# Bench prototype: muscle-controlled artificial hand with turning wrist

## Who needs it and why
- A prosthetics laboratory develops the control of powered arm prostheses. It needs a left hand that grips and turns like a fitted one, with its electronics within reach of probes.
- Ten are built a year. This is a premium development product: function comes before piece cost, but tooling must suit ten a year.

## What it must do
- Pinch with 45 N at the fingertips.
- Open to at least 100 mm between finger and thumb pads, and close fully within 1.5 s.
- Turn at least 80 degrees each way from rest, through 160 degrees within 2 s, with 1 kg in the grip.
- Keep its grip and wrist position with the power off, against 1.2 N m about the forearm.
- Let the wearer free a grip with the power dead, by pressing with no more than 40 N.
- Run 8 hours at an average of 2 W.

## Size and mass
- Adult outline with five digits; palm no wider than 105 mm.
- No longer than 310 mm from fingertips to the rear of the battery, at any opening.
- No more than 750 g, battery included.

## What it must fit
- A forearm shell of 47 mm bore, closed round the wrist in two halves over a seat 15 mm long. Three radial M3 screws at 120 degrees hold it, 3.5 mm from the seat's rear edge.
- Two electrode units in the wearer's socket, supplied separately.
- The laboratory's 7.4 V supply standard and 8.4 V charger.
- Push button, charging socket and main switch on free leads, for a later socket.

## Environment
- Dry indoor laboratory; everyday knocks against tables.
- Battery and control electronics open to view, and exchangeable without opening the hand.

---

## What a pinch and a held kilogram ask

The pinch sets the grip drive. When the pads meet, the index pad is about 47 mm from the knuckle axis along the hand, and the thumb pad 71 mm from its pivot. So 45 N asks 2.1 N m of the fingers and 3.2 N m of the thumb.

The wrist sees less. The held kilogram lies up to 46 mm off the forearm axis: 9.8 N × 0.046 m = 0.45 N m. The harder case is 1.2 N m with the power off.

## One motor for three points of contact

A motor for each gripping digit would let the fingers wrap an object. But each grip gearmotor weighs 67 g, and two more would take a hand of about 640 g to 775 g, over the limit. I use one. Index and middle finger form a rigid, pre-bent pair that closes against the thumb. The price is a grip that doesn't adapt to odd shapes.

The motor drives a lead screw. Its bronze slider pulls two links, one to the finger yoke and one to the thumb crank, both on 12 mm cranks. Placing the 47 mm gearmotor behind the screw would lengthen the hand by about 35 mm, to some 315 mm. I lay it beside the screw and join them by spur gears of 25 and 61 teeth. The palm shell is then about 92 mm wide.

## Grip force, speed and holding

In a pinch the links act on arms of 10.8 and 11.1 mm, so the slider needs 2.1/0.0108 + 3.2/0.0111 = about 480 N. The gearmotor gives 0.07 N m lasting and 0.2 N m at its 5 A limit. Through the gears and a 10-24 UNC screw at an efficiency of 0.38, that is 2π × 0.07 × 2.44 × 0.38/0.00106 = about 385 N lasting, and about 1,090 N at the peak. The motor therefore makes a full pinch in short pushes only.

That is enough because the screw holds afterwards. Its thread climbs at under 5 degrees, and friction of 0.1 already holds 6. A ball screw would waste less, but would need a brake.

The slider travels 13.8 mm. At 1,550 rpm the screw moves it at 11.2 mm/s, so closing takes 1.2 s unloaded. Thrust ball bearings of 1.6 kN static rating stand on both faces of the chassis web. The slider stops on the screw's own collar or on a polyurethane buffer at its tip, so a stall at either end loads the screw and not the chassis.

## Letting go without power

A self-locking grip could trap the wearer. The thumb is therefore two pieces on one shaft: a crank that the drive moves, and a lever that carries the pad. A sprung latch hooks them together. Its hook bears on an arc about the latch's pivot, so the grip's load doesn't open it. A pinch of 95 N, close to the most that the motor can make, puts 95 × 71/17 = about 395 N on the hook. With a friction of 0.15, freeing it takes (59 N × 10.5 mm + 9 N × 10 mm)/24 mm = about 30 N near the outer end of the latch's pad. On the pad's middle, 16.5 mm from the pivot, it would take 43 N, so the outer end stands 3 mm higher and meets the finger first. The thumb then swings out by 68 degrees, and snaps in again when pushed back.

## A wrist that wires can pass

A motor on the wrist's axis would block the wires to the hand. I set a 13 mm gearmotor 15 mm off the axis. Its 12-tooth pinion drives an internal gear of 72 teeth, which leaves a 14 mm bore through the hub. A pin stops the turn 90 degrees each way, which protects the wires.

The gearhead gives 0.125 N m at 114 rpm. Times six, less gear losses and 0.12 N m of drag in the lock, about 0.6 N m is left for the 0.45 N m needed, at some 110 degrees a second. One crossed roller bearing, 30 × 41 × 5 mm, takes tilt and thrust in both directions.

Holding by motor current would drain the battery for as long as the hand is loaded. Instead, a wrap spring of 1.2 mm wire presses outward in a hardened liner. The gear winds it smaller and turns the hand; a load from the hand spreads it, and it grips. Over 37 radians of contact at a friction of only 0.07 it holds 0.12 × (e^2.6 − 1) = 1.5 N m. Its tangs need play beside the hub's dog: 0.4 mm on each side, or about 2.6 degrees of free movement at the hand.

## Digits and shells

Index, middle finger and thumb have 7075 aluminium inside, because they carry the pinch, and moulded silicone outside for grip. Holes through the metal key the silicone in place.

Ring and little finger are hollow nylon. Each is carried along by a sprung ball on a heart-shaped cam, so it stops on an object or folds under a knock, and returns. They yield at an estimated 0.06 N m and add nothing to a power grip.

The palm shells are ABS with 1.5 mm walls. They cover the drive and clamp one ear of the knuckle block, which carries the far end of the knuckle shaft.

## Making ten a year

No piece justifies hard tooling. The shells are filament prints that lie on their rims. Knuckle block, small fingers, gear guard and cell holders are sintered from nylon powder, which allows pockets and undercuts. The chassis, thumb crank and thumb lever are milled from aluminium, with inside corners that suit a cutter. Wrist ring and hub are turned, so seats that must share an axis are cut in one chucking. Crank pins and shafts are hardened and ground, with the clearance taken off them, so the metal pivot bores can be reamed to standard sizes. The three silicone covers need split moulds, each with a slide for its pocket.

## Battery, board and leads

Two 18650 cells in series give 7.4 V × 2.6 Ah = 19 Wh, or 9.6 hours at 2 W. End to end they would bring the length to about 345 mm, so they lie side by side between two holders on rods. The board sits over them in the open. The rear holder reaches 26 mm from the axis and the plug on the board 33 mm. Both are wider than the wrist's seat. The two-part forearm shell can close round them, but only if it widens behind the seat.

Five wires run through the hub with slack for the twist, and are tied to a guard over the grip gears. Their plugs pass a 9 mm bush in the motor plate. Hall sensors read wrist and knuckle. The main switch cuts both drives.

## Assembly and service

The screw drive, with slider, links and thumb crank, slides into the chassis from the front. Guide rod, motor, gears, thumb, knuckle block and fingers follow, then posts, gear guard and flange. The wrist bearing and liner are bonded into the ring; the hub goes in from behind and is screwed to the hand. Gear and spring follow, then the complete forearm unit, held by three M1.6 screws. The shells close last. Cells and board come out with the hand closed. Two leads run from the cells' front tabs to the protection strip. In closed holes of the front holder they would have to be unsoldered first, and a slip there can short a live cell and burn someone. So they lie in two 3 mm slots of the holder, behind the wrist's wires, and cells, leads and strip draw out to the rear as one pack, parted only at its plug. Discs of insulating tape cover its front tabs.

## Check against the brief

- **Pinch, 45 N:** met by calculation. Even wide open it needs no more than about 670 N at the slider, but beyond the motor's lasting rating.
- **Opening, 100 mm:** met, about 140 mm between pads.
- **Closing, 1.5 s:** 1.2 s unloaded; to be tested with covers and friction.
- **Wrist turn:** met by calculation, 90 degrees each way; 160 degrees take about 1.5 s. The kilogram's centre may lie up to about 55 mm off the forearm axis.
- **Holding without power:** the screw's friction holds the grip, and the wrist holds 1.5 N m against 1.2 after its free play, by estimate; both to be tested, since they depend on grease, and the wrist also on the liner's bore. I still have to ask the laboratory whether 2.6 degrees of play count as keeping position; if not, the gaps beside the dog must shrink.
- **Release, 40 N:** not fully shown. I estimate 30 to 33 N on the pad's raised end after a pinch of 95 N; to be tested, since a soft fingertip may also touch the middle, which alone would take some 43 N and would then have to be lowered. Still to be checked are the finger's room behind the open thumb, and the force after closing at full speed, since the screw also keeps what the motor's momentum adds. At 40 N the raised end frees a pinch of about 115 N even at its inner edge; if the sum comes out higher, the drive must close more slowly.
- **Running time, 8 hours:** not shown. Full cells give 9.6 hours, so 8 hours take 83% of their charge, but the charger reaches them through a diode and can't quite fill them. The charge that they reach behind it must be worked out, then tested.
- **Palm width, 105 mm:** met, about 92 mm. With five digits and some 167 mm from wrist to middle fingertip, the outline is an adult's.
- **Length, 310 mm:** met, about 280 mm at the longest opening.
- **Mass, 750 g:** my budget is 560 g; with all leads and panel parts I expect about 640 g. To be weighed.
- **Forearm shell:** met at the wrist, with a 47 mm seat 16 mm long and the three M3 threads in the motor plate. Behind the seat the shell must clear the plug's 33 mm; its bore there is a question to the laboratory.
- **Electrodes, charger and panel parts:** met; the electrode units share one plug, and the panel parts hang on free leads. Two cells in series keep to the 7.4 V standard.
- **Open, exchangeable electronics:** met without opening the hand; the battery parts at its plug.
- **Knocks:** to be tested; the small fingers fold away, the rigid pair doesn't, and a knock on the latch's raised pad can free a grip. The pad needs a guarding rim, which isn't in the model yet, and a knock's load on the pair and its yoke must be worked out before release.
- **Cost:** not costed.

The weak spots are the wrist's free play, the rigid grip, the soft small fingers, and open knuckles and a wrist without seals. This hand stays in the dry.

design.py (build123d, millimetres) builds the pieces and their assembly, and ends with product, the parts list, where each made piece names the folder of its shop programs. Its other words: bodies: what moves as one, the first standing still; joins: how the copies of a body hold; joints: a tree, each at 0 in the pose drawn; after: joints that move first; holds_by: the pair that keeps a setting, or hand, or load; flexible: thin and springy; stops: copies that meet at the end of a range; loops: pins that close a linkage; couples: gears, screws, belts and cables; followers: pushed along until they touch; springs: their two ends; cables: drawn only; order: each copy with the way it comes from, and how far; show: about six seconds of the product at work; stands: false if it is held, hung or bolted down; mounted: what a wall, door or bench holds; part_of: the larger machine; in_place: wound, tied or threaded where it sits; yearly: how many are made in a year; spec: the ratings, loads, sizes and flows of such a product; drives: what moves each axis; tools: tool points with their payload. Part 1 of 4:

FILE: design.py
"""Myoelectric left hand with wrist rotator, battery and control board.

Forearm and hand: x runs from the end of the palm shell toward the elbow, y toward the thumb, z toward the back of the hand.
Round pieces are built about their own z axis; on those of wrist and forearm, z is the station along the forearm.
"""

import math
from functools import cache

from build123d import *


AXIS_HEIGHT = 59.4
ROLL = 20  # of the hand at the wrist, thumb side up

# Axes
WRIST_RANGE = 90  # each way
KNUCKLE_X, KNUCKLE_Z = -86, 10
THUMB_X, THUMB_Z = -72, -17
GRIP_SHUT, GRIP_PINCH, GRIP_OPEN = -12, -9.5, 58  # 70 degrees at the knuckle; the pads meet 3.5 before the stop, so the motor stalls on them
GRIP_BUFFER = 60  # beyond the working range the slider meets its buffer
FINGER_YIELD = (-63, 79)  # ring and little finger fold on their cams until they meet the palm
THUMB_FREE = 68  # the released thumb swings out until its heel meets the crank
GRIP_Y = 17.5  # middle plane of yoke, chassis and lead screw
FINGER_PITCH = 21
INDEX_Y, MIDDLE_Y = GRIP_Y + FINGER_PITCH / 2, GRIP_Y - FINGER_PITCH / 2
RING_Y, LITTLE_Y = -14.5, -33

# Fits
PIVOT, PIVOT_PLAY = 4, 0.04
BOND_PLAY = 0.03  # for retaining compound
BUSH_PRESS, PIN_PRESS = 0.035, 0.016  # the pins are ground to u6, in holes of H7
RUNNING_GAP = 0.4  # between faces that pass each other in the wrist
PRINT_GAP = 0.2
LEAD_IN = 0.3
GLUE_PLAY = 0.05
UNC_10 = 4.83  # the lead screw is a 10-24 UNC: coarser than M5, and still self-locking
PITCH = {1.6: 0.35, 2: 0.4, 2.5: 0.45, 3: 0.5, 4: 0.7, UNC_10: 25.4 / 24}
CLEAR = {1.6: 1.8, 2: 2.4, 2.5: 2.9, 3: 3.4}
SUNK_HEAD = 2.24  # ISO 10642, times the thread

# Palm shell. Rows: x, y from, y to, bottom, top, fullness, widest level, hollow of the palm, step of the knuckle band, level at which the palm is flattened
PALM = [
    (0, -26.5, 26.5, -26.5, 26.5, 2, 0, 0, 0, -48),
    (-8, -31.5, 32.5, -30, 28, 2.1, -1, 0.1, 0, -42),
    (-17, -36.5, 38.5, -34, 29, 2.3, -2, 0.2, 0, -36),
    (-28, -39.5, 44.5, -38, 28.5, 2.5, -2, 0.3, 0, -30),
    (-41, -40, 47.5, -39, 27.5, 2.8, -1, 0.4, 0, -25),
    (-53, -41, 45.5, -36, 25.5, 3.1, 1, 0.45, 0.5, -22.5),
    (-63, -42.5, 44, -31, 24, 4, 4, 0.45, 2, -21.5),
    (-73, -44, 44.5, -26, 23, 5.4, 7, 0.45, 2.5, -22),
    (-82, -44, 45, -20, 22, 7, 8, 0.5, 2.5, -23),
]
PALM_FLATNESS = 8  # the flat leaves a finger's room behind the open thumb
SHELL_FRONT, SHELL_WALL, SHELL_COLLAR = -80.5, 1.5, -2.5
SEAMS, SEAM_WIDTH, SEAM_DEPTH = (-16.5, -63.5), 1, 0.4
SEAM_TURN = (35, 0.75)  # from this y on, the front seam slants back round the ball of the thumb
BAND_STEP_Y, THENAR_FULLNESS = 4, 3.3  # the ball of the thumb stays rounder than the rest
SHELL_SCREW_X, SHELL_SCREW_SEAT, SHELL_SCREW_BOSS, SHELL_THREAD = -5.6, 25.4, 9, (5, 6)
BACK_SCREWS, PALM_SCREWS = (-60, 0, 60), (-120, 120)  # degrees from the back of the hand toward the thumb
SHELL_BOSSES, SHELL_BOSS_D, SHELL_BOSS_FLOOR, SHELL_BOSS_PILOT = ((-67, -31), (-44, 36)), 8, 3, (1.7, 17.5)
WINDOW_REARS, WINDOW_GAP = (-61, -63.5), 0.6  # the thumb's window fits round its heel and the cheeks of the chassis

# Digits, from their pivots. Rows: x, y, z of the spine, width, thickness, fullness
INDEX = [(-12, 0, -1.5, 19.5, 17, 4.5), (-27, 0, -4, 19.5, 17.5, 4.5), (-39, 0, -8.5, 19, 17, 4.2), (-48.5, 0, -16, 18, 15.5, 3.6), (-54.5, 0, -25, 17, 14.5, 3.2), (-58, -0.5, -35, 16.5, 14, 3), (-60, -1, -44.5, 15.5, 13, 3)]
MIDDLE = [(-12, 0, -1.5, 19.5, 17, 4.5), (-28, 0, -4, 19.5, 17.5, 4.5), (-42, 0, -8.5, 19.5, 17, 4.2), (-53, 0, -16, 18.5, 15.5, 3.6), (-60.5, 0, -26, 17, 14.5, 3), (-65, 0, -35, 16, 14, 3), (-68, 0.5, -44.5, 15.5, 13, 3)]
THUMB = [(-12, 2, -21, 25, 16, 2.6), (-18, 2, -27, 24.5, 15.5, 2.6), (-29, 1.5, -34, 23, 15, 2.6), (-46, 0.5, -38.5, 21, 14, 2.7), (-62, 0, -41.5, 22, 14, 3.4), (-79, 0, -47.5, 22, 11, 3.4)]
RING = [(7, 0, 0, 16, 14, 6), (-4, 0, -0.8, 16, 15, 6), (-13, 0, -2.5, 16.5, 17, 3.5), (-27, -0.5, -5, 16.5, 16, 2.7), (-41, -1.5, -9.5, 16.5, 16, 2.5), (-50, -2.5, -17, 16, 15, 2.4), (-57, -4, -28, 15, 14, 2.3), (-61, -5.5, -41, 13.5, 12, 2.2)]
LITTLE = [(7, 0, 0, 18, 14, 6), (-4, 0, -0.8, 18.5, 15, 6), (-13, -0.5, -2.5, 18.5, 17, 3.8), (-18, -2, -3.5, 16, 16, 3.1), (-24, -2.5, -5, 15.5, 15.5, 2.9), (-34, -3.5, -9, 14.5, 14, 2.5), (-41.5, -4, -16, 14, 13, 2.4), (-47.5, -5, -25, 13.5, 12.5, 2.3), (-51, -6, -36, 12.5, 11, 2.2)]
FINGER_DOME, PAD_DOME, THUMB_DOME = 7, 6, 8
INDEX_SEAM, MIDDLE_SEAM, TIP_SEAM = 15, 22, (0.8, 0.4)  # round the pads: from the tip; width and depth
COVER_BEVEL, COVER_SCOOP = (-20.5, 3.4), (-17.5, 9, 3.2)  # the middle finger's rim: where its bevel starts and how low it ends; front, width and floor of its scoop
PRINT_WALL, POWDER_HOLE = 1.3, 4  # of hollow nylon pieces

# Finger yoke, from the knuckle axis
YOKE_WIDTH, LUG_WIDTH, LUG_R = 35, 2.5, 4.5
BARREL_WIDTH, BARREL_R = 11, 5.5
PAD_FRONT, PAD_TOP, PAD_BOTTOM, PAD_WIDTH, PAD_R = -21, 2, -5, 14, 4
PAD_YS = (-FINGER_PITCH / 2, FINGER_PITCH / 2)
FORK_END, BRIDGE_FRONT, CUTTER_R = -11, -11.5, 3.2
FINGER_SCREW_X, COVER_REAR = -16.5, -14
YOKE_SET_Z, YOKE_WINDOW = -0.5, (3.8, (1.7, -6.5))
TANG_TOP, TANG_REAR, TANG_SLOT = -1, -12.5, 6
CORE_DEPTH, CORE_THICK = 7, 5.9
CORE_LEVEL = TANG_TOP - CORE_DEPTH / 2
INDEX_BEND, MIDDLE_BEND = (-24.5, 34, 87), (-27, 39, 79)  # where the core's bend starts, its radius and its sweep
KEY_HOLE, KEY_SHARES = 4, (0.2, 0.35, 0.5, 0.65, 0.8, 0.95)  # the silicone keys through the cores

# Grip linkage
CRANK, CRANK_R, CRANK_WIDTH = 12, 4, 9
CRANK_LEAN = 12  # both cranks stand at 65 to 68 degrees to their links in a pinch
FINGER_LINK, THUMB_LINK, LINK_THICK, LINK_WAIST, LINK_GAP = 42, 28.5, 2, 5, 0.2
LINK_EYE, LINK_EYE_R = 5, 4.5  # at the crank
CRANK_PIN_SHANK, CRANK_PIN_DEPTH, CRANK_PIN_HEAD, CRANK_PIN_END = 4, 7.3, (6.5, 0.5), 0.7  # pressed right through, with a clip behind
CLIP, CLIP_SLOT = (3.2, 7, 0.6), 0.65  # DIN 6799: groove, outside, thickness
CRANK_BACK = CRANK_PIN_DEPTH - CRANK_WIDTH / 2
SCREW_Z, GUIDE_Z, SCREW_D = -4, 5.2, UNC_10

# Thumb and its release, from the thumb's pivot
THUMB_HUB_R, THUMB_BOSS, THUMB_BLADE, THUMB_SET_Y, THUMB_SET_ANGLE = 5.5, 9, (-5.5, -0.5), 3.5, 150
THUMB_PADDLE = [(-59, -40, 1.8), (-73, -45, 1.8)]  # it backs the pad under both fingertips
THUMB_OUTLINE = [(-48.5, 6.5, -41), *THUMB_PADDLE, (-46, 4, 46)]
THUMB_KEYS = [(-33, -35.8), (-40, -37.8), (-47, -39.2)]
HEEL_R, HEEL_START, HEEL_END, HEEL_BLEND = 10.5, 240, 352, 2.1  # round heels on lever and crank fill the palm's window at every opening
HEEL_BY_HOOK, HEEL_BY_LINK = 9, 336  # where they pass it, the crank's heel is smaller and shorter
RELEASE_CIRCLE, RELEASE_ANGLE, RELEASE_STEM, RELEASE_COLLAR, TAIL_R = 17, 226, 3, (4.5, 0.5), 3.7
# The latch, from its pivot on the lever: x along the thumb's root, y toward its back. Its hook bears on an arc about that pivot, so a load neither opens nor tightens it.
LATCH_LEAN, LATCH_THICK, LATCH_TRAVEL = 225, 2, 18
HOOK, HOOK_ANGLE, HOOK_BARB, HOOK_PLAY = 6.5, -95, 0.7, 0.16  # to the release pin, and how far the barb passes its middle
HOOK_BACK, LATCH_CHIN, LATCH_NECK = [(-2.9, -6.7, 3), (-2.8, -9.3, 1.7)], (2, -5, 0), (3.6, 7, -2.6)
LATCH_PAD, LATCH_PAD_TOP = [(7.9, 6.3, 1.3), (13.2, 5, 0), (17, 1.7, -4), (26, 4.8, 0.7), (10, -52.4, 60)], 8.7  # 30 to 33 N on its raised end free a pinch of 95 N, at a friction of 0.15
LATCH_RIDGE = [(18.6, 6.2, 0), (26.3, 5, 0), (24.2, 8.7, 1.5), (21.6, 8.7, 1.5)]  # the pad's raised outer end, where the finger has the longest lever
LATCH_REST = (6, 188)  # circle and angle of the pin that it rests on
LATCH_LUG, LATCH_SEAT = ((6.8, 13.6), (-4.6, -2.1)), (10.2, -3.3, 4.4, 1.2)  # the spring's seat: x, y, across the hand, depth
LATCH_POCKET = [(4, -3.3), (14.4, -3.3), (27.6, -5.3), (27.6, 80), (4, 80)]
RELEASE_SPRING = (4.6, 0.5, 9.5, 13, 6)  # outside, wire, fitted and free length, coils: 4.6 N, and 9 pressed


def polar(radius, degrees):
    return radius * math.cos(math.radians(degrees)), radius * math.sin(math.radians(degrees))


def outward(degrees, radius=1):
    """The same in x and z."""
    x, z = polar(radius, degrees)
    return x, 0, z


def slider_station(opening):
    """Where the slider's trunnions stand when the fingers are opened by so many degrees."""
    x, z = polar(CRANK, CRANK_LEAN - opening - 90)
    return KNUCKLE_X + x + math.sqrt(FINGER_LINK**2 - (KNUCKLE_Z + z - SCREW_Z) ** 2)


def thumb_crank_angle(opening):
    x, z = slider_station(opening) - THUMB_X, SCREW_Z - THUMB_Z
    span = math.hypot(x, z)
    return math.degrees(math.atan2(z, x) + math.acos((CRANK**2 + span**2 - THUMB_LINK**2) / (2 * CRANK * span)))


SLIDER_X = slider_station(0)
FINGER_CRANK, THUMB_CRANK = polar(CRANK, CRANK_LEAN - 90), polar(CRANK, thumb_crank_angle(0))

# Chassis and screw drive
WALL_REAR, WALL_FRONT, WALL_REACH, HOUSING_FRONT = -21, -26, 24, -31
HOUSING_BOTTOM, HOUSING_TOP, WALL_FILLET = -11.5, 11, 5.5
CHEEK_GAP, CHEEK, NOSE_R, LOBE_R, CHEEK_FRONT = 15, 4, 4.8, 6, -76
CHASSIS_WIDTH = CHEEK_GAP + 2 * CHEEK
CHEEK_YS = (GRIP_Y - (CHEEK_GAP + CHEEK) / 2, GRIP_Y + (CHEEK_GAP + CHEEK) / 2)
BUSH_D, BUSH_FLANGE, WINDOW_R = 6, (7.2, 0.6), 3.5
CHEEK_POCKET, WALL_POCKETS, WALL_POCKET_FLOOR = ((-56, -30), (-9, -2), 2.5), ((7, (-1, 7)), (5, (24.5, 7)), (5, (11, 6.2)), (6, (6.5, -1.5)), (6, (8, -10.5))), -29.5
THRUST_BEARING, THRUST_WASHER, THRUST_SEAT, THRUST_FLOAT = (6, 12, 4.5), 1.3, 12.2, 0.15  # F6-12M: bore, outside, width
WEB, SCREW_BUSH_D, SCREW_JOURNAL = (-28.2, -24), 8, THRUST_BEARING[0] - 0.03  # a thrust bearing stands on each face of the web
GEAR_X, GEAR_WIDTH, GEAR_SEAT = WEB[1] + THRUST_BEARING[2], 4, (5, 2)  # the seat has two flats
COLLAR_REAR, SCREW_COLLAR, SCREW_REAR = WEB[0] - THRUST_BEARING[2] - THRUST_FLOAT, (9, 1.5), -10
COLLAR_X = COLLAR_REAR - SCREW_COLLAR[1]
SLIDER_FRONT, SLIDER_REAR = 3.5, round(COLLAR_X - slider_station(GRIP_SHUT), 2)
SLIDER_RELIEF, SLIDER_WALL, SLIDER_STEP = (5.5, 0.6), 1.5, 4.5  # above the step it is only as wide as its guide needs
SLIDER_NOSE = 5.5  # its guide reaches over the buffer
SCREW_FRONT, STUD = round(slider_station(GRIP_BUFFER) - SLIDER_FRONT, 2), 3
BUFFER, SLIP_WASHER, STOP_WASHER = (7, 3.5, 3), (7, 3.7, 0.5), (7, 3.2, 0.5)  # outside, bore, thickness; DIN 433 M3.5 and ISO 7089 M3
NECK_END = SCREW_FRONT - SLIP_WASHER[2] - BUFFER[2]
GUIDE_FRONT, GUIDE_REAR, GUIDE_SET_X = -61, -22, -27
MODULE, BACKLASH, ANODISED_BACKLASH = 0.5, 0.04, 0.1
GRIP_PINION, GRIP_GEAR = 25, 61
GEAR_WINDOW, GEAR_WINDOWS = 6, [polar(9.5, a) for a in range(0, 360, 45)]
GRIP_MOTOR_Y = GRIP_Y - MODULE * (GRIP_PINION + GRIP_GEAR) / 2
GRIP_MOTOR_D, GRIP_HEAD, GRIP_CAN, GRIP_PILOT, GRIP_BOLTS, GRIP_SHAFT = 19, 14, 33, (10, 1.5), 7.5, (4, 1.5)  # a shaft: diameter, and its flat from the axis
POST_D, POST_CIRCLE, POST_ANGLES, POST_PILOT, POST_LAND = 7, 15.5, (60, 180, 270), 0.8, 4.5
POSTS = [polar(POST_CIRCLE, a) for a in POST_ANGLES]
GEAR_GUARD, GUARD_SLEEVE, TIE_ANGLE, TIE_CIRCLE = (-15, -13.8), 9.4, 120, 15  # the wires from the wrist are tied to it

# Knuckle block and small fingers
BAR_FRONT, BAR_REAR, BAR_BOTTOM, BAR_TOP, BAR_LOW = -79.5, -73.5, 5.5, 17, (4.5, 13.5)
HOOD_RS = (7.5, 6.3)
RING_GAP, LITTLE_GAP = (-4.8, 2.6), (-5.7, 0.7)  # across each finger
TONGUE_R, FORK_R = 5.4, 6
EAR, EAR_RIB = 9, 2.5  # the shells clamp the block's far end, which carries the shaft there
BLOCK_SCREW_X, BLOCK_THREAD = -76.5, (4.6, 5.8)
SHAFT_FROM, SHAFT_TO, SHAFT_FLAT, SHAFT_FLAT_TO, NOTCH = -42, 39.5, 1.5, -8, 5
CAM_R, CAM_THICK, CAM_PLAY, CAM_ROOT = 4.8, 3, 0.1, 1.1
CAM_LOBE_R, CAM_LOBE = 3.45, polar(1.8, 60)  # a heart cam: the finger yields at 0.06 N m, and is drawn back with 0.02 from anywhere in its fold
BALL_D, BALL_LIFT = 4, 2.4
SPRING_D, SPRING_WIRE, SPRING_FITTED, SPRING_FREE, SPRING_COILS = 4, 0.8, 14.4, 16.4, 11  # 23 to 50 N
BALL_X = CAM_LOBE[0] - math.sqrt((CAM_LOBE_R + BALL_D / 2) ** 2 - CAM_LOBE[1] ** 2)
SPRING_X = BALL_X - math.sqrt((BALL_D / 2) ** 2 - (SPRING_D / 2 - SPRING_WIRE) ** 2)
MAGNET_SPREAD = 26  # two magnets, one with north outward and one with south: 35 mT or more over the whole range, 1 mm inside the encoder's nose
MAGNET_ANGLES = [(GRIP_SHUT + GRIP_OPEN) / 2 + side * MAGNET_SPREAD for side in (-1, 1)]
KNUCKLE_MAGNET, KNUCKLE_SENSOR, KNUCKLE_SENSOR_X, KNUCKLE_NOSE = (3, 2), (6, 6, 5), -78, (1.6, 4, 2.4)

# Wrist
RING_D, RING_REAR, RING_FACE, RING_LIP = 47, 20, 2.4, (51, 4)
RING_HOLE_X, RING_HOLES = 16.5, tuple(range(12, 360, 60))
PLATE_SCREWS, SOCKET_SCREWS = RING_HOLES[::2], RING_HOLES[1::2]  # the forearm shell closes round the ring in two halves; its three M3 pass the ring and go into the motor plate
PLATE_SCREW, PLATE_SCREW_SEAT, SOCKET_HOLE = (1.6, 4, 3), 23.4, 3.2  # DIN 965: thread, length, head
PLATE_THREAD, SOCKET_THREAD = (3.2, 3.8), (6, 7)  # threaded and drilled
FLANGE_D, FLANGE_REAR = 52, RING_FACE - RUNNING_GAP
WRIST_BEARING, BEARING_X, BEARING_SHOULDERS = (30, 41, 5), -0.6, (33, 37.5)  # crossed rollers, 37 N m of static moment
BEARING_REAR = BEARING_X + WRIST_BEARING[2]
RING_NOSE, RING_FRONT, RING_STEP = 44, -2.8, 4.2
LINER_D, LINER_BORE, LINER_LIP = 44, 42.4, (39.2, 0.8)  # the wrap spring runs in it, and its lip backs the bearing
FLANGE_BOSS, FLANGE_FRONT, FLANGE_BORE, FLANGE_RECESS, FLANGE_FLOOR = 47, -8.2, 17.5, RING_NOSE + 2 * RUNNING_GAP, RING_FRONT - RUNNING_GAP
FLANGE_POCKETS, FLANGE_POCKET_FLOOR = [(18.3, 120, 8, 8.4), (18.3, 237, 4, 8.4), (18.3, 303, 4, 8.4), (15.5, 5, 3, 6)], -4.2  # circle, angle, degrees each way, width
HUB_FRONT, HUB_DISC, HUB_BORE = -2, (38, 4.9, 7.1), 14
HUB_SCREW_CIRCLE, HUB_SCREW_SEAT, HUB_SCREW_BORE = 11.5, 4.4, 5.3
HUB_SCREWS, HUB_DOWEL = [polar(HUB_SCREW_CIRCLE, a) for a in range(30, 360, 90)], polar(HUB_SCREW_CIRCLE, 345)
HUB_POCKETS, HUB_POCKET_FLOOR = [(HUB_SCREW_CIRCLE, angle, 15, 5) for angle in (75, 165, 255)], -1  # circle, angle, degrees each way, width
RING_MAGNET = (16, 12, 2)
WRIST_PINION, WRIST_GEAR, WRIST_SHIFT = 12, 72, 0.4
WRIST_GEAR_D, WRIST_GEAR_BORE, WRIST_GEAR_X, WRIST_GEAR_PLAY, WRIST_PINION_X = 39.8, 35.5, (5.4, 13.6), 0.12, (10.5, 13.7)
PINION_STUB, PINION_HUB, PINION_BORE_X = (2.5, 7.9), (4.6, 15.9), 11.8  # diameter and end of each
BRACKET_X, BRACKET_R, BRACKET_FEET, BRACKET_FOOT, BRACKET_PILOT = (8, 10.2), 2.4, (7.3, 5.8), 4.2, 0.8  # it carries the pinion's outer end, and two thirds of the tooth force
BRACKET_PLAY = 0.06  # of each foot in its seat
DOWEL, STOP_CIRCLE, STOP_ANGLE, STOP_WIDTH, STOP_DEPTH = (2, 6), 20.5, 0, 3.8, 1.4
PLATE_D, PLATE_FRONT, PLATE_REAR, PLATE_HOLE = LINER_D - 0.02, 14, 19.5, 10
CABLE_BUSH = 9  # its bore passes the hand's plugs
PLATE_POCKETS, PLATE_POCKET_FLOOR = [(9.7, 284, 70, 6.2), (17.1, 223, 10, 6.6), (17.1, 41, 12, 6.6), (17.3, 355, 2, 6)], 18.5  # circle, angle, degrees each way, width
WRIST_MOTOR_ANGLE, WRIST_MOTOR_D, WRIST_SHAFT = 135, 13, (3, 1.2)
WRIST_MOTOR_CIRCLE = MODULE * (WRIST_GEAR - WRIST_PINION) / 2
WRIST_MOTOR = polar(WRIST_MOTOR_CIRCLE, WRIST_MOTOR_ANGLE)
HEAD_FACE, HEAD_REAR, CAN_CAP, CAN_REAR = 18, 35, 55.5, 61
WRIST_PILOT, WRIST_BOLTS, WRIST_BOLT_SEAT, WRIST_BOLT_BORE = (5, 1.5), 5, 16, 3.3
WRIST_SCREWS, BRACKET_SCREWS = [[polar(math.hypot(u, v), WRIST_MOTOR_ANGLE + side * math.degrees(math.atan2(v, u))) for side in (1, -1)] for u, v in ((WRIST_MOTOR_CIRCLE, WRIST_BOLTS), BRACKET_FEET)]
SENSOR_AT, SENSOR_NOSE, SENSOR_HOLE, HAND_PLUG_AT, GRIP_PLUG_AT = (7, 5.5), (5, 7.8), 5.1, (16, 0), (-6, -11)

# Back lock of the wrist. The spring presses outward in the liner. Its tangs lie in the gear's notch, with the hub's dog between them:
# the gear winds it smaller and drives the dog through a tang, while a load on the hand spreads it, and it grips.
WRAP_WIRE, WRAP_COILS, WRAP_PITCH, WRAP_FREE, TANG_END = 1.2, 6, 1.22, 250, 16.4  # wound 250 degrees short: it drags 0.12 N m, and holds 1.5 at a friction of 0.07
DOG, DOG_FOOT, DOG_TOP = 4, 15.3, 18.85
DOG_PLAY, NOTCH_PLAY = 0.4, 1.2  # at each tang; the lock works with a bore from 0.04 under to 0.13 over its size
NOTCH_FLOOR, NOTCH_ROOT, RELIEF_FLOOR, RELIEF_ROOT = 14.8, 1.6, BEARING_REAR - 0.1, 1.3
LOBE_BORE, LOBE_ANGLE, JAW_BORE, RELIEF_ANGLE = 25, 27.5, 31.2, 36  # the solid part of the gear, each way from its notch; its two jaws reach into reliefs of the hub

# Forearm
ROD_D, ROD_SEAT, ROD_FRONT, ROD_THREAD = 4.5, 4.6, 18.5, (6.5, 8)
TOP_ROD, TIE_RODS, TIE_ROD_REAR = (1.8, 17), ((13.6, -8), (2, -17)), 103
RODS = [TOP_ROD, *TIE_RODS]
CELL_D, CELL_LENGTH, CELL_X, CELLS = 18.4, 65, 38.7, ((5.6, 7.5), (-9.5, -7))  # 18650
BETWEEN_CELLS = [sum(v) / 2 for v in zip(*CELLS)]
CELL_LINE = math.degrees(math.atan2(CELLS[0][1] - CELLS[1][1], CELLS[0][0] - CELLS[1][0]))
CELL_POCKET, CELL_BUTTON = CELL_D + 0.5, (6.6, 1.2)
TAB_THICK, TAB_WIDTH, INSULATOR = 0.2, 6, (17, 9, 0.3)
TAB_TAPE = (17, 1.8, 0.15)  # outside, hole for the lead, thickness
CUSHION, CUSHION_SQUEEZED = (26, 7, 2), 1.4  # foam; it takes up the cells' lengths
FRONT_HOLDER, REAR_HOLDER = (31.5, 46.5, -0.5, 44.5), (95, 108, -3, 46)  # from, to, y of the centre, diameter
NUT_TRAP_X, TOP_ROD_REAR = 33.5, 37.5
STRIP_AT, STRIP, STRIP_X = (5.5, -8.5), (9, 2.4, 56), 43  # protection strip
WIRE_HOLE, WIRE_SLOT = 4, 3
BOARD_X, BOARD_Y, BOARD_Z, BOARD_THICK = 65, -1.5, 15.4, 1.6  # its front corner by the cell
BOARD_OUTLINE = [(0, 0), (0, -20), (32, -20), (32, -16), (44, -16), (45.5, -9), (45.5, -5.5), (38.5, -5.5), (38.5, 0)]
SOLDER_MASK = 0.04  # with the copper under it; the sockets stand on it
BOARD_SCREW, BOARD_HOLE, BOARD_INSERT = (35.8, -11.5), 2.7, (3.5, 4)
SOCKET_AT, SOCKET, SOCKET_PLUG = (17.2, -12.7), (14.4, 8.4, 4.5), (16.5, 6.5, 4.5)
MOTOR_SOCKET_AT, MOTOR_SOCKET = (3.2, -8.6), (5.2, 6.6, 5)
BATTERY_PADS, GRIP_PADS, SENSOR_PADS = ((2, -2.5), (4.8, -2.5)), ((6.5, -13.6), (6.5, -16)), ((1.6, -14.6), (3.8, -17.4))
ELECTRODE_PADS = [(42.6, -8.2 - 1.7 * k) for k in range(4)]


# Shared features
def add_turned(*profile):
    """Revolves a closed profile of (diameter, z) about z."""
    with BuildSketch(Plane.XZ) as section:
        with BuildLine():
            Polyline([(d / 2, z) for d, z in profile], close=True)
        make_face()
    revolve(section.sketch, Axis.Z)


def add_prism(outline, low, high, plane=Plane.XY, mode=Mode.ADD):
    """Extrudes a flat outline between two levels above a plane."""
    extrude(plane.offset(low) * outline, amount=high - low, dir=plane.z_dir, mode=mode)


def add_across(outline, y0, y1, mode=Mode.ADD):
    """Extrudes an outline in x and z from y0 to y1."""
    add_prism(outline, -y1, -y0, Plane.XZ, mode)


def add_block(xs, ys, zs, mode=Mode.ADD):
    with Locations((min(xs), min(ys), min(zs))):
        Box(*(abs(b - a) for a, b in (xs, ys, zs)), align=Align.MIN, mode=mode)


def cut_hole(d, at, along, depth, point=False, sink=0):
    """A hole from a point along a direction; it may end in a drill's point, and start with a 90 degree countersink of that diameter."""
    mouth = [(sink / 2, 0), (d / 2, (sink - d) / 2)] if sink else [(d / 2, 0)]
    plane = Plane(at, z_dir=along)
    with BuildSketch(Plane(at, x_dir=plane.x_dir, z_dir=-plane.y_dir)) as section:
        with BuildLine():
            Polyline([(0, 0), *mouth, (d / 2, depth), (0, depth + 0.3 * d * point)], close=True)
        make_face()
    revolve(section.sketch, Axis(at, along), mode=Mode.SUBTRACT)


def cut_blind_thread(d, at, along, threaded, drilled):
    cut_hole(d, at, along, threaded)
    cut_hole(d - PITCH[d], at, along, drilled, point=True)


def belt(*wheels):
    """The outline that runs anticlockwise round circles (x, y, radius); a negative radius is a hollow, and 0 a corner."""
    pairs = list(zip(wheels, wheels[1:] + wheels[:1]))
    normals = [math.degrees(math.atan2(b[1] - a[1], b[0] - a[0]) - math.acos((a[2] - b[2]) / math.dist(a[:2], b[:2]))) for a, b in pairs]
    on = lambda wheel, angle: Vector(wheel[:2]) + Vector(polar(wheel[2], angle))
    with BuildSketch() as outline:
        with BuildLine():
            for (a, b), before, after in zip(pairs, normals[-1:] + normals, normals):
                if a[2]:
                    turn = (after - before) % 360 - 360 * (a[2] < 0)
                    ThreePointArc(on(a, before), on(a, before + turn / 2), on(a, after))
                Line(on(a, after), on(b, after))
        make_face()
    return outline.sketch


def disc(d, *places):
    with BuildSketch() as outline:
        with Locations(*places or [(0, 0)]):
            Circle(d / 2)
    return outline.sketch


def oblong(xs, ys, radius=0):
    with BuildSketch() as outline:
        with Locations((sum(xs) / 2, sum(ys) / 2)):
            Rectangle(abs(xs[1] - xs[0]), abs(ys[1] - ys[0]))
        if radius:
            fillet(outline.vertices(), radius)
    return outline.sketch


def arc_slot(circle, angle, sweep, width):
    with BuildSketch() as outline:
        SlotArc(Edge.make_three_point_arc(*(polar(circle, angle + k * sweep) for k in (-1, 0, 1))), width)
    return outline.sketch


def arc_slots(slots):
    return Sketch() + [arc_slot(*slot) for slot in slots]


def sector(radius, start, end):
    with BuildSketch() as outline:
        with BuildLine():
            arc = CenterArc((0, 0), radius, start, end - start)
            Polyline(arc @ 1, (0, 0), arc @ 0)
        make_face()
    return outline.sketch


def blended(radius, *outlines):
    """Outlines as one, with its hollow corners rounded."""
    with BuildSketch() as whole:
        add(outlines)
        face = whole.face()
        inside = lambda corner: sum(face.is_inside(Vector(corner) + Vector(polar(0.05, angle))) for angle in range(3, 360, 10))
        fillet(whole.vertices().filter_by(lambda corner: inside(corner) > 19), radius)
    return whole.sketch


def dee(d, flat, flats=1):
    """A round section with flats, of which the first faces -x."""
    with BuildSketch() as outline:
        Circle(d / 2)
        with PolarLocations(flat, flats, start_angle=180):
            Rectangle(d, d, align=(Align.MIN, Align.CENTER), mode=Mode.SUBTRACT)
    return outline.sketch


def tooth_flank(teeth, shift, backlash, low, high):
    """Radius and half angle of an involute tooth of 20 degrees at its foot, middle and tip."""
    pressure, pitch = math.radians(20), MODULE * teeth / 2
    base, involute = pitch * math.cos(pressure), lambda a: math.tan(a) - a
    half = (MODULE * (math.pi / 2 + 2 * shift * math.tan(pressure)) - backlash) / (2 * pitch) + involute(pressure)
    foot = max(low, base)
    return [(r, math.degrees(half - involute(math.acos(base / r)))) for r in (foot, (foot + high) / 2, high)]


def gear_outline(teeth, shift=0, backlash=BACKLASH, radii=None):
    """Involute teeth, the first on +x."""
    low, high = radii or (MODULE * (teeth / 2 + shift - 1.25), MODULE * (teeth / 2 + shift + 1))
    flank, step = tooth_flank(teeth, shift, backlash, low, high), 360 / teeth
    (foot, wide), (_, narrow) = flank[0], flank[-1]
    with BuildSketch() as outline:
        with BuildLine():
            for at in (k * step for k in range(teeth)):
                for side in (-1, 1):
                    ThreePointArc([polar(r, at + side * a) for r, a in flank])
                    if foot > low:
                        Line(polar(low, at + side * wide), polar(foot, at + side * wide))
                ThreePointArc([polar(high, at + a) for a in (-narrow, 0, narrow)])
                ThreePointArc([polar(low, at + a) for a in (wide, step / 2, step - wide)])
        make_face()
    return outline.sketch


def pin_profile(d, z0, z1, edge=LEAD_IN):
    return [(d - 2 * edge, z0), (d, z0 + edge), (d, z1 - edge), (d - 2 * edge, z1)]


def relieved(relief, before, after):
    d, start, end = relief
    return [(before, start), (d, start), (d, end), (after, end)]


def solid(outside):
    """Closes a turned profile on the axis."""
    return [(0, outside[0][1]), *outside, (0, outside[-1][1])]


def hollow(outside, inside):
    return [*outside, *inside[::-1]]


# Sculpted skins
def smooth(rows, shares, length):
    """Rows at the given shares of the whole length, on curves that pass through the given rows and never overshoot them."""
    steps = [length(a, b) for a, b in zip(rows, rows[1:])]
    rates = [[(v - u) / h for u, v in zip(a, b)] for a, b, h in zip(rows, rows[1:], steps)]
    slopes = [rates[0], *([2 * p * q / (p + q) if p * q > 0 else 0 for p, q in zip(a, b)] for a, b in zip(rates, rates[1:])), rates[-1]]
    out = []
    for share in shares:
        s, k = share * sum(steps), 0
        while k < len(steps) - 1 and s > steps[k]:
            s, k = s - steps[k], k + 1
        t, h = s / steps[k], steps[k]
        out.append([(1 + 2 * t) * (1 - t) ** 2 * a + t * (1 - t) ** 2 * h * p + t * t * (3 - 2 * t) * b + t * t * (t - 1) * h * q for a, b, p, q in zip(rows[k], rows[k + 1], slopes[k], slopes[k + 1])])
    return out


def oval(power, count):
    """Points round a unit superellipse: 2 is a circle, 6 nearly a square."""
    turns = [polar(1, 360 * k / count) for k in range(count)]
    return [(u / r, v / r) for u, v in turns for r in [(abs(u) ** power + abs(v) ** power) ** (1 / power)]]


def closed_spline(points):
    return Wire([Edge.make_spline([Vector(p) for p in points], periodic=True, parameters=list(range(len(points) + 1)))])


def palm_section(station, inset=0):
    x, y0, y1, z0, z1, power, mid, cup, step, flat = smooth(PALM, [station / PALM[-1][0]], lambda a, b: a[0] - b[0])[0]
    points = []
    for thenar, rest in zip(oval(min(power, THENAR_FULLNESS), 48), oval(power, 48)):
        down, across = thenar if min(thenar) > 0 else rest
        y = (y0 + y1) / 2 + across * ((y1 - y0) / 2 - inset)
        top = z1 - mid - step * (1 - math.tanh((y - BAND_STEP_Y) / 3)) / 2
        bottom = (mid - z0) * (1 - cup * (1 - math.sin(across * math.pi / 2)) / 2)
        z = mid - down * ((bottom if down > 0 else top) - inset)
        points.append((x, y, z / (1 + (min(z, 0) / (flat + inset)) ** PALM_FLATNESS) ** (1 / PALM_FLATNESS)))
    return closed_spline(points)


@cache
def palm_skin(inset=0):
    return Solid.make_loft([palm_section(PALM[-1][0] * k / 12, inset) for k in range(13)])


def apart(a, b):
    return math.dist(a[:3], b[:3])


def spine_length(rows):
    return sum(map(apart, rows, rows[1:]))


def digit_section(rows, station, size=1, inset=0):
    share, spine = station / spine_length(rows), Edge.make_spline([Vector(r[:3]) for r in rows])
    way, (*_, wide, thick, power) = spine.tangent_at(share), smooth(rows, [share], apart)[0]
    plane = Plane(spine.position_at(share), x_dir=(0, 1, 0), z_dir=(way.X, 0, way.Z))
    return closed_spline([plane.from_local_coords((u * (wide / 2 * size - inset), v * (thick / 2 * size - inset))) for u, v in oval(2 + (power - 2) * size, 16)])


def digit_skin(rows, dome):
    """A finger lofted along its spine, closed by a dome at the tip."""
    shank = spine_length(rows) - dome
    stations = [(shank * k / 12, 1) for k in range(12)] + [(shank + run, across / dome) for across, run in (polar(dome, a) for a in (0, 25, 45, 62, 75, 83))]
    return Solid.make_loft([digit_section(rows, *station) for station in stations])


def tip_seam(rows, back):
    """A groove round a fingertip."""
    width, depth = TIP_SEAM
    sides = [spine_length(rows) - back + side * width / 2 for side in (-1, 1)]
    with BuildPart() as groove:
        for inset, mode in ((-1, Mode.ADD), (depth, Mode.SUBTRACT)):
            add(Solid.make_loft([digit_section(rows, side, inset=inset) for side in sides]), mode=mode)
    return groove.part


# Palm shells
def shell_screw(angle):
    """Seat and outward direction of a screw at the wrist end of the shells."""
    z, y = polar(1, angle)
    return (SHELL_SCREW_X, y * SHELL_SCREW_SEAT, z * SHELL_SCREW_SEAT), (0, y, z)


def seam(x, slant=0):
    """A groove all round the shell."""
    turn, reach = SEAM_TURN[0], 15
    line = [(x, -70), (x, turn), (x + slant * reach, turn + reach)]
    with BuildPart() as groove:
        add_prism(belt(*((u + side * SEAM_WIDTH / 2, v, 0) for side in (1, -1) for u, v in line[::side])), -70, 70)
        add(palm_skin(SEAM_DEPTH), mode=Mode.SUBTRACT)
    return groove.part


@cache
def whole_shell():
    with BuildPart() as room:
        add(palm_skin(SHELL_WALL))
        add_block((SHELL_COLLAR, 1), (-60, 60), (-60, 60), Mode.SUBTRACT)
        add_block((-90, SHELL_FRONT + SHELL_WALL), (-60, 60), (-60, 0), Mode.SUBTRACT)  # front wall of the palm
        add_prism(disc(SHELL_BOSS_D, *SHELL_BOSSES), -60, 60, mode=Mode.SUBTRACT)
        for _, out in map(shell_screw, BACK_SCREWS + PALM_SCREWS):  # bosses that stand on the flange
            cut_hole(SHELL_SCREW_BOSS, Vector(SHELL_SCREW_X, 0, 0) + 20 * Vector(out), out, 20)
    with BuildPart() as shell:
        add(palm_skin())
        add_block((-90, SHELL_FRONT), (-60, 60), (-60, 60), Mode.SUBTRACT)
        add(room.part, mode=Mode.SUBTRACT)
        cut_hole(FLANGE_BOSS + PRINT_GAP, (1, 0, 0), (-1, 0, 0), SHELL_SCREW_BOSS - SHELL_SCREW_X)
        for x, slant in zip(SEAMS, (0, SEAM_TURN[1])):
            add(seam(x, slant), mode=Mode.SUBTRACT)
        for seat, out in map(shell_screw, BACK_SCREWS + PALM_SCREWS):
            cut_hole(6.2, seat, out, 15)
            cut_hole(CLEAR[3], seat, -Vector(out), 4)
    return shell.part


def make_back_shell():
    with BuildPart() as shell:
        add(whole_shell())
        add_block((-90, 1), (-60, 60), (-60, 0), Mode.SUBTRACT)
        for (x, y), mouth in zip(SHELL_BOSSES, (SHELL_BOSS_D + 0.4, 2.6)):  # the first boss stands on the knuckle block's ear
            cut_hole(mouth, (x, y, 0), (0, 0, 1), EAR)
            cut_hole(SHELL_BOSS_PILOT[0], (x, y, 0), (0, 0, 1), SHELL_BOSS_PILOT[1])
    return shell.part


def make_palm_shell():
    with BuildPart() as shell:
        add(whole_shell())
        add_block((-90, 1), (-60, 60), (0, 60), Mode.SUBTRACT)
        for rear, half in zip(WINDOW_REARS, (CHEEK_GAP / 2 + WINDOW_GAP, CHASSIS_WIDTH / 2 + WINDOW_GAP)):
            add_prism(oblong((-100, rear), (GRIP_Y - half, GRIP_Y + half), 1), -60, 1, mode=Mode.SUBTRACT)
        for x, y in SHELL_BOSSES:
            cut_hole(2.6, (x, y, 0), (0, 0, -1), SHELL_BOSS_FLOOR)
            cut_hole(4.8, (x, y, -SHELL_BOSS_FLOOR), (0, 0, -1), 50)
    return shell.part


# Main fingers and thumb
def yoke_side(radius, crank=False):
    """The yoke seen along its shaft, with an eye of that radius."""
    heel = [(-6.5, PAD_BOTTOM - CUTTER_R - 0.6, -CUTTER_R - 0.6), (*FINGER_CRANK, CRANK_R)] if crank else [(-6.5, PAD_BOTTOM, 0)]
    return belt((0, 0, radius), (-10.5, PAD_TOP + 6, -6), (PAD_FRONT, PAD_TOP, 0), (PAD_FRONT, PAD_BOTTOM, 0), *heel)


def yoke_plan():
    """The two pads, seen from the back of the hand."""
    half, gap, front = YOKE_WIDTH / 2, (FINGER_PITCH - PAD_WIDTH) / 2, PAD_FRONT + PAD_R
    return belt(
        (20, -half, 0), (20, half, 0), (front, half - PAD_R, PAD_R), (front, gap + PAD_R, PAD_R), (BRIDGE_FRONT - CUTTER_R, gap - CUTTER_R, -CUTTER_R),
        (BRIDGE_FRONT - CUTTER_R, CUTTER_R - gap, -CUTTER_R), (front, -gap - PAD_R, PAD_R), (front, PAD_R - half, PAD_R),
    )


def fork_slots():
    return Sketch() + [oblong((FORK_END, 13), (side * BARREL_WIDTH / 2, side * (YOKE_WIDTH / 2 - LUG_WIDTH)), CUTTER_R) for side in (-1, 1)]


def tang_slots():
    return Sketch() + [oblong((PAD_FRONT - 4, FORK_END + 5), (y - TANG_SLOT / 2, y + TANG_SLOT / 2), 2.6) for y in PAD_YS]


def make_finger_yoke():
    half = YOKE_WIDTH / 2
    with BuildPart() as yoke:
        add_across(yoke_side(LUG_R), -half, half)
        add_across(yoke_side(BARREL_R), -BARREL_WIDTH / 2, BARREL_WIDTH / 2)
        add_across(yoke_side(BARREL_R, crank=True), -CRANK_WIDTH / 2, CRANK_BACK)
        add_prism(yoke_plan(), -20, 10, mode=Mode.INTERSECT)
        add_prism(fork_slots(), -20, 10, mode=Mode.SUBTRACT)
        add_prism(tang_slots(), -20, TANG_TOP, mode=Mode.SUBTRACT)
        for d, y in zip((3, CLEAR[3]), PAD_YS):  # the middle finger is screwed on from the palm side, the index finger from the back
            add_prism(disc(d, (FINGER_SCREW_X, y)), TANG_TOP, PAD_TOP + 1, mode=Mode.SUBTRACT)
        for side in (-1, 1):
            cut_hole(PIVOT, (0, side * half, 0), (0, -side, 0), half, sink=PIVOT + 2 * LEAD_IN)
        add_across(disc(CRANK_PIN_SHANK, FINGER_CRANK) + disc(*YOKE_WINDOW), -half, half, Mode.SUBTRACT)
        cut_hole(3, (BRIDGE_FRONT - 1, 0, YOKE_SET_Z), (1, 0, 0), 1 - BRIDGE_FRONT)  # set screw
        for angle in MAGNET_ANGLES:
            cut_hole(KNUCKLE_MAGNET[0] + GLUE_PLAY, outward(angle, BARREL_R + 1), outward(angle, -1), KNUCKLE_MAGNET[1] + 1, point=True)
    return yoke.part


def core_keys(start, radius, sweep, shares=KEY_SHARES):
    """Points along the bend of a core."""
    return [(start + x, CORE_LEVEL - radius + z) for x, z in (polar(radius, 90 + share * sweep) for share in shares)]


def core_outline(start, radius, sweep):
    with BuildSketch() as outline:
        SlotArc(Edge.make_three_point_arc(*core_keys(start, radius, sweep, (0, 0.5, 1))), CORE_DEPTH)
        with Locations((start, CORE_LEVEL)):
            Rectangle(TANG_REAR - start, CORE_DEPTH, align=(Align.MIN, Align.CENTER))
    return outline.sketch


def finger_core(*bend):
    with BuildPart() as core:
        add_across(core_outline(*bend), -CORE_THICK / 2, CORE_THICK / 2)
        add_across(disc(KEY_HOLE, *core_keys(*bend)), -CORE_THICK, CORE_THICK, Mode.SUBTRACT)
    return core.part


def drilled_core(bend, d):
    with BuildPart() as core:
        add(finger_core(*bend))
        cut_hole(d, (FINGER_SCREW_X, 0, TANG_TOP), (0, 0, -1), CORE_DEPTH)
    return core.part


def make_index_core():
    return drilled_core(INDEX_BEND, 3)


def make_middle_core():
    return drilled_core(MIDDLE_BEND, CLEAR[3])


def cover_pocket(open_top):
    """What a finger cover leaves free for the yoke's pad and its screw."""
    reach = PAD_WIDTH / 2 + PRINT_GAP
    with BuildPart() as pocket:
        add_prism(oblong((PAD_FRONT - PRINT_GAP, 0), (-reach, reach), PAD_R), PAD_BOTTOM - PRINT_GAP, 12 if open_top else PAD_TOP + PRINT_GAP)
        add_block((COVER_REAR, 0), (-15, 15), (-15, 12))
        if open_top:
            add_across(belt((COVER_REAR + 1, 3, 0), (COVER_REAR + 1, 12, 0), (COVER_REAR - 10, 12, 0)), -15, 15)  # bevel of the rim
        else:
            (start, low), (front, wide, floor) = COVER_BEVEL, COVER_SCOOP
            add_across(belt((COVER_REAR, low, 0), (COVER_REAR, 12, 0), (start, 12, 0), (start, 2 * low, 0)), -15, 15)
            add_prism(oblong((front, 0), (-wide / 2, wide / 2), wide / 2 - 1), floor, 12)
            add_prism(oblong((FINGER_SCREW_X - 3.4, 0), (-4, 4), 3.9), -15, TANG_TOP - CORE_DEPTH)  # for the screw's head
    return pocket.part


def finger_cover(rows, bend, seam, open_top):
    with BuildPart() as cover:
        add(digit_skin(rows, PAD_DOME))
        add(tip_seam(rows, seam), mode=Mode.SUBTRACT)
        add(cover_pocket(open_top), mode=Mode.SUBTRACT)
        add(finger_core(*bend), mode=Mode.SUBTRACT)
    return cover.part


def make_index_cover():
    return finger_cover(INDEX, INDEX_BEND, INDEX_SEAM, open_top=True)


def make_middle_cover():
    return finger_cover(MIDDLE, MIDDLE_BEND, MIDDLE_SEAM, open_top=False)


THUMB_REACH = CHEEK_GAP / 2 - LINK_GAP
CRANK_FACE, RELEASE_AT = THUMB_BLADE[1] + LINK_GAP, polar(RELEASE_CIRCLE, RELEASE_ANGLE)
LATCH_AT = tuple(a - b for a, b in zip(RELEASE_AT, polar(HOOK, LATCH_LEAN + HOOK_ANGLE)))
LATCH_FACE, LATCH_BOSS_FACE = CRANK_FACE + LATCH_THICK, THUMB_BLADE[1] - CRANK_PIN_DEPTH
TAIL_FACE, RELEASE_POCKET = LATCH_FACE + 0.8, RELEASE_SPRING[0] + 0.3
ON_LEVER = Pos(LATCH_AT) * Rot(0, 0, LATCH_LEAN)  # the latch's outlines among the lever's
SPRING_TOP, LUG_CORNER = LATCH_SEAT[1] + RELEASE_SPRING[2], 1
REST_AT, REST_PIN_Y = polar(*LATCH_REST), LATCH_FACE - DOWEL[1]
DOWEL_SEAT, DOWEL_VENT = DOWEL[0] + BOND_PLAY, 1.75  # a dowel can be driven out through its vent


def thumb_heel(end=HEEL_END, radius=HEEL_R, hub=THUMB_HUB_R):
    return sector(radius, HEEL_START, end) + belt((0, 0, hub), (*polar(radius, end), 0))


def lever_side():
    """The blade with its heel, widened round the latch's pivot."""
    land = belt((-3 * CRANK_R, -2, 0), (0, -CRANK_R, 0), (3 * CRANK_R, 3, 0), (0, 0, CRANK_R))
    return blended(HEEL_BLEND, belt((0, 0, THUMB_HUB_R), *THUMB_OUTLINE), thumb_heel(), ON_LEVER * land)


def latch_lug():
    return ON_LEVER * oblong(*LATCH_LUG, LUG_CORNER)


def latch_point(x, y, across):
    """A point of the latch's outlines, in the thumb's frame."""
    u, v, _ = (ON_LEVER * Pos(x, y)).position
    return u, across, v


def plain_lever():
    with BuildPart() as lever:
        add_across(lever_side(), *THUMB_BLADE)
        add_across(thumb_heel() + disc(2 * CRANK_R, LATCH_AT), -THUMB_REACH, THUMB_BLADE[0])
        add_across(disc(2 * CRANK_R, LATCH_AT), LATCH_BOSS_FACE, -THUMB_REACH)
        add_across(belt(*THUMB_PADDLE), -THUMB_REACH, THUMB_REACH)
        add_across(latch_lug(), THUMB_BLADE[1], THUMB_REACH)  # it seats the spring, and stops the pressed latch
        add_across(disc(KEY_HOLE, *THUMB_KEYS) + disc(CRANK_PIN_SHANK, LATCH_AT), LATCH_BOSS_FACE, THUMB_BLADE[1], Mode.SUBTRACT)
        for y, way in ((-THUMB_REACH, 1), (THUMB_BLADE[1], -1)):
            cut_hole(PIVOT, (0, y, 0), (0, way, 0), CHEEK_GAP / 4, sink=PIVOT + 2 * LEAD_IN)
    return lever.part


def make_thumb_lever():
    x, y, across, depth = LATCH_SEAT
    with BuildPart() as lever:
        add(plain_lever())
        cut_hole(RELEASE_POCKET, latch_point(x, y, across), outward(LATCH_LEAN + 90), depth)
        add_across(ON_LEVER * disc(DOWEL_SEAT, REST_AT), REST_PIN_Y, THUMB_BLADE[1], Mode.SUBTRACT)
        add_across(ON_LEVER * disc(DOWEL_VENT, REST_AT), *THUMB_BLADE, Mode.SUBTRACT)
    return lever.part


def crank_sides():
    """The thumb's crank seen along its shaft: beside the latch, in its middle, and beside the link."""
    arm, tail = belt((*THUMB_CRANK, CRANK_R), (0, 0, THUMB_HUB_R)), belt((0, 0, THUMB_BOSS / 2), (*RELEASE_AT, TAIL_R))
    return [blended(HEEL_BLEND, *side) for side in ((arm, thumb_heel(radius=HEEL_BY_HOOK)), (arm, thumb_heel(), tail), (thumb_heel(HEEL_BY_LINK, hub=THUMB_BOSS / 2), tail))]


def make_thumb_crank():
    """The latch hooks the pin in its tail. With the latch pressed the thumb swings open, whatever the drive does; pushed back, it snaps in again."""
    levels = CRANK_FACE, TAIL_FACE, CRANK_WIDTH / 2, THUMB_REACH
    with BuildPart() as crank:
        add_across(disc(2 * CRANK_R, THUMB_CRANK), -CRANK_BACK, CRANK_FACE)
        for side, y0, y1 in zip(crank_sides(), levels, levels[1:]):
            add_across(side, y0, y1)
        add_across(disc(CRANK_PIN_SHANK, THUMB_CRANK) + disc(RELEASE_STEM, RELEASE_AT), -CRANK_BACK, THUMB_REACH, Mode.SUBTRACT)
        for y, way in ((CRANK_FACE, 1), (THUMB_REACH, -1)):
            cut_hole(PIVOT, (0, y, 0), (0, way, 0), CHEEK_GAP / 3, sink=PIVOT + 2 * LEAD_IN)
        cut_hole(3, (0, THUMB_SET_Y, 0), outward(THUMB_SET_ANGLE), THUMB_HUB_R + 2)
    return crank.part

def latch_outline():
    """Hook and arm. The barb's flank slopes, so the returning pin turns it aside; the pressed arm lies on the lug's corner."""
    bearing, tip = HOOK + RELEASE_STEM / 2, 0.3
    barb = polar(bearing + tip / 2, HOOK_ANGLE + math.degrees((HOOK_BARB - tip) / bearing))
    (_, x), (_, y) = LATCH_LUG
    under = Vector(x - LUG_CORNER, y - LUG_CORNER).dot(Vector(polar(1, 90 - LATCH_TRAVEL))) + LUG_CORNER
    (circle, angle), notch = LATCH_REST, DOWEL[0] / 2 + 0.05
    notches = [(*polar(circle, angle + turn), -notch) for turn in (0.5, LATCH_TRAVEL + 2)]
    with BuildSketch() as outline:
        add(belt(
            (*polar(circle, angle - 20), 0.8), *notches, *HOOK_BACK, (*barb, tip), (barb[0] + tip, -HOOK, 0), LATCH_CHIN, (LATCH_LUG[0][0] + 1, under - 3, -3), (x + 1, under, 0),
            *LATCH_PAD[-2:], LATCH_PAD[0], LATCH_NECK, (0, 0, CRANK_R),
        ))
        add(arc_slot(HOOK - HOOK_PLAY / 2, HOOK_ANGLE + 29, 30, RELEASE_STEM + HOOK_PLAY), mode=Mode.SUBTRACT)
    return outline.sketch


def make_release_latch():
    """Drawn about its pivot, with z across the hand."""
    x, _, across, depth = LATCH_SEAT
    with BuildPart() as latch:
        add_prism(latch_outline(), -LATCH_FACE, -CRANK_FACE)
        add_prism(belt(*LATCH_PAD), -LATCH_PAD_TOP, -LATCH_FACE)
        add_prism(belt(*LATCH_RIDGE), -LATCH_PAD_TOP, -CRANK_FACE)
        add_prism(disc(LINK_EYE), -LATCH_FACE, -CRANK_FACE, mode=Mode.SUBTRACT)
        cut_hole(RELEASE_POCKET, (x, SPRING_TOP, -across), (0, -1, 0), depth + 1)
    return latch.part


def latch_pocket():
    with BuildPart() as pocket:
        add_across(ON_LEVER * belt(*((*at, 0) for at in LATCH_POCKET)), THUMB_BLADE[1], LATCH_PAD_TOP + 0.6)
    return pocket.part


def make_thumb_cover():
    with BuildPart() as cover:
        add(digit_skin(THUMB, THUMB_DOME))
        add(latch_pocket(), mode=Mode.SUBTRACT)
        add(plain_lever(), mode=Mode.SUBTRACT)
    return cover.part


# Small fingers
def detent_y(gap):
    return gap[1] + BALL_D / 2


def small_finger(rows, gap):
    bore, floor = BALL_D + PRINT_GAP, SPRING_X - SPRING_FITTED
    solid_share = (rows[0][0] - floor + 2 * PRINT_WALL) / spine_length(rows)
    with BuildPart() as finger:
        add(digit_skin(rows, FINGER_DOME))
        add_across(belt((0, 0, FORK_R), (-20, 16, 0), (-90, 16, 0), (-90, -60, 0), (-20, -60, 0), (-20, -19, 0)), -30, 30, Mode.INTERSECT)
        add_across(belt((0, 0, TONGUE_R + 0.6), (-TONGUE_R - 0.6, -12, 0), (12, -12, 0), (12, 12, 0), (-TONGUE_R + 0.4, 12, 0)), *gap, Mode.SUBTRACT)
        add_across(disc(2 * (CAM_R + PRINT_GAP)), gap[1], gap[1] + CAM_PLAY + CAM_THICK + PRINT_GAP, Mode.SUBTRACT)  # seat of the cam
        cut_hole(bore, (floor, detent_y(gap), 0), (1, 0, 0), FORK_R - floor + 1)  # for ball and spring
        shares = [solid_share + (0.97 - solid_share) * k / 10 for k in range(11)]
        core = [(x, y, z, wide - 2 * PRINT_WALL, thick - 2 * PRINT_WALL, power) for x, y, z, wide, thick, power in smooth(rows, shares, apart)]
        add(digit_skin(core, FINGER_DOME - PRINT_WALL), mode=Mode.SUBTRACT)
        cut_hole(POWDER_HOLE, core[1][:3], (0, 0, -1), 12)
        cut_hole(PIVOT + PRINT_GAP, (0, -15, 0), (0, 1, 0), 30)
    return finger.part


def make_ring_finger():
    return small_finger(RING, RING_GAP)


def make_little_finger():
    return small_finger(LITTLE, LITTLE_GAP)


def cam_outline():
    """Two lobes, between which the ball lies; each rises all the way of the finger's fold."""
    x, y = CAM_LOBE
    with BuildSketch() as outline:
        with Locations((x, y), (x, -y)):
            Circle(CAM_LOBE_R)
        with Locations((x, 0)):
            Rectangle(CAM_LOBE_R, 2 * y, align=(Align.MIN, Align.CENTER))
        Circle(CAM_R, mode=Mode.INTERSECT)
        fillet(outline.vertices().sort_by_distance((-CAM_LOBE_R, 0, 0))[0], CAM_ROOT)
    return outline.sketch


def cam_bore():
    return dee(PIVOT + CAM_PLAY, SHAFT_FLAT + CAM_PLAY / 2)


def make_finger_cam():
    with BuildPart() as cam:
        add_prism(cam_outline(), 0, CAM_THICK)
        add_prism(cam_bore(), 0, CAM_THICK, mode=Mode.SUBTRACT)
    return cam.part


def make_finger_spring():
    return sleeve(SPRING_D, SPRING_D - 2 * SPRING_WIRE, 0, SPRING_FITTED)
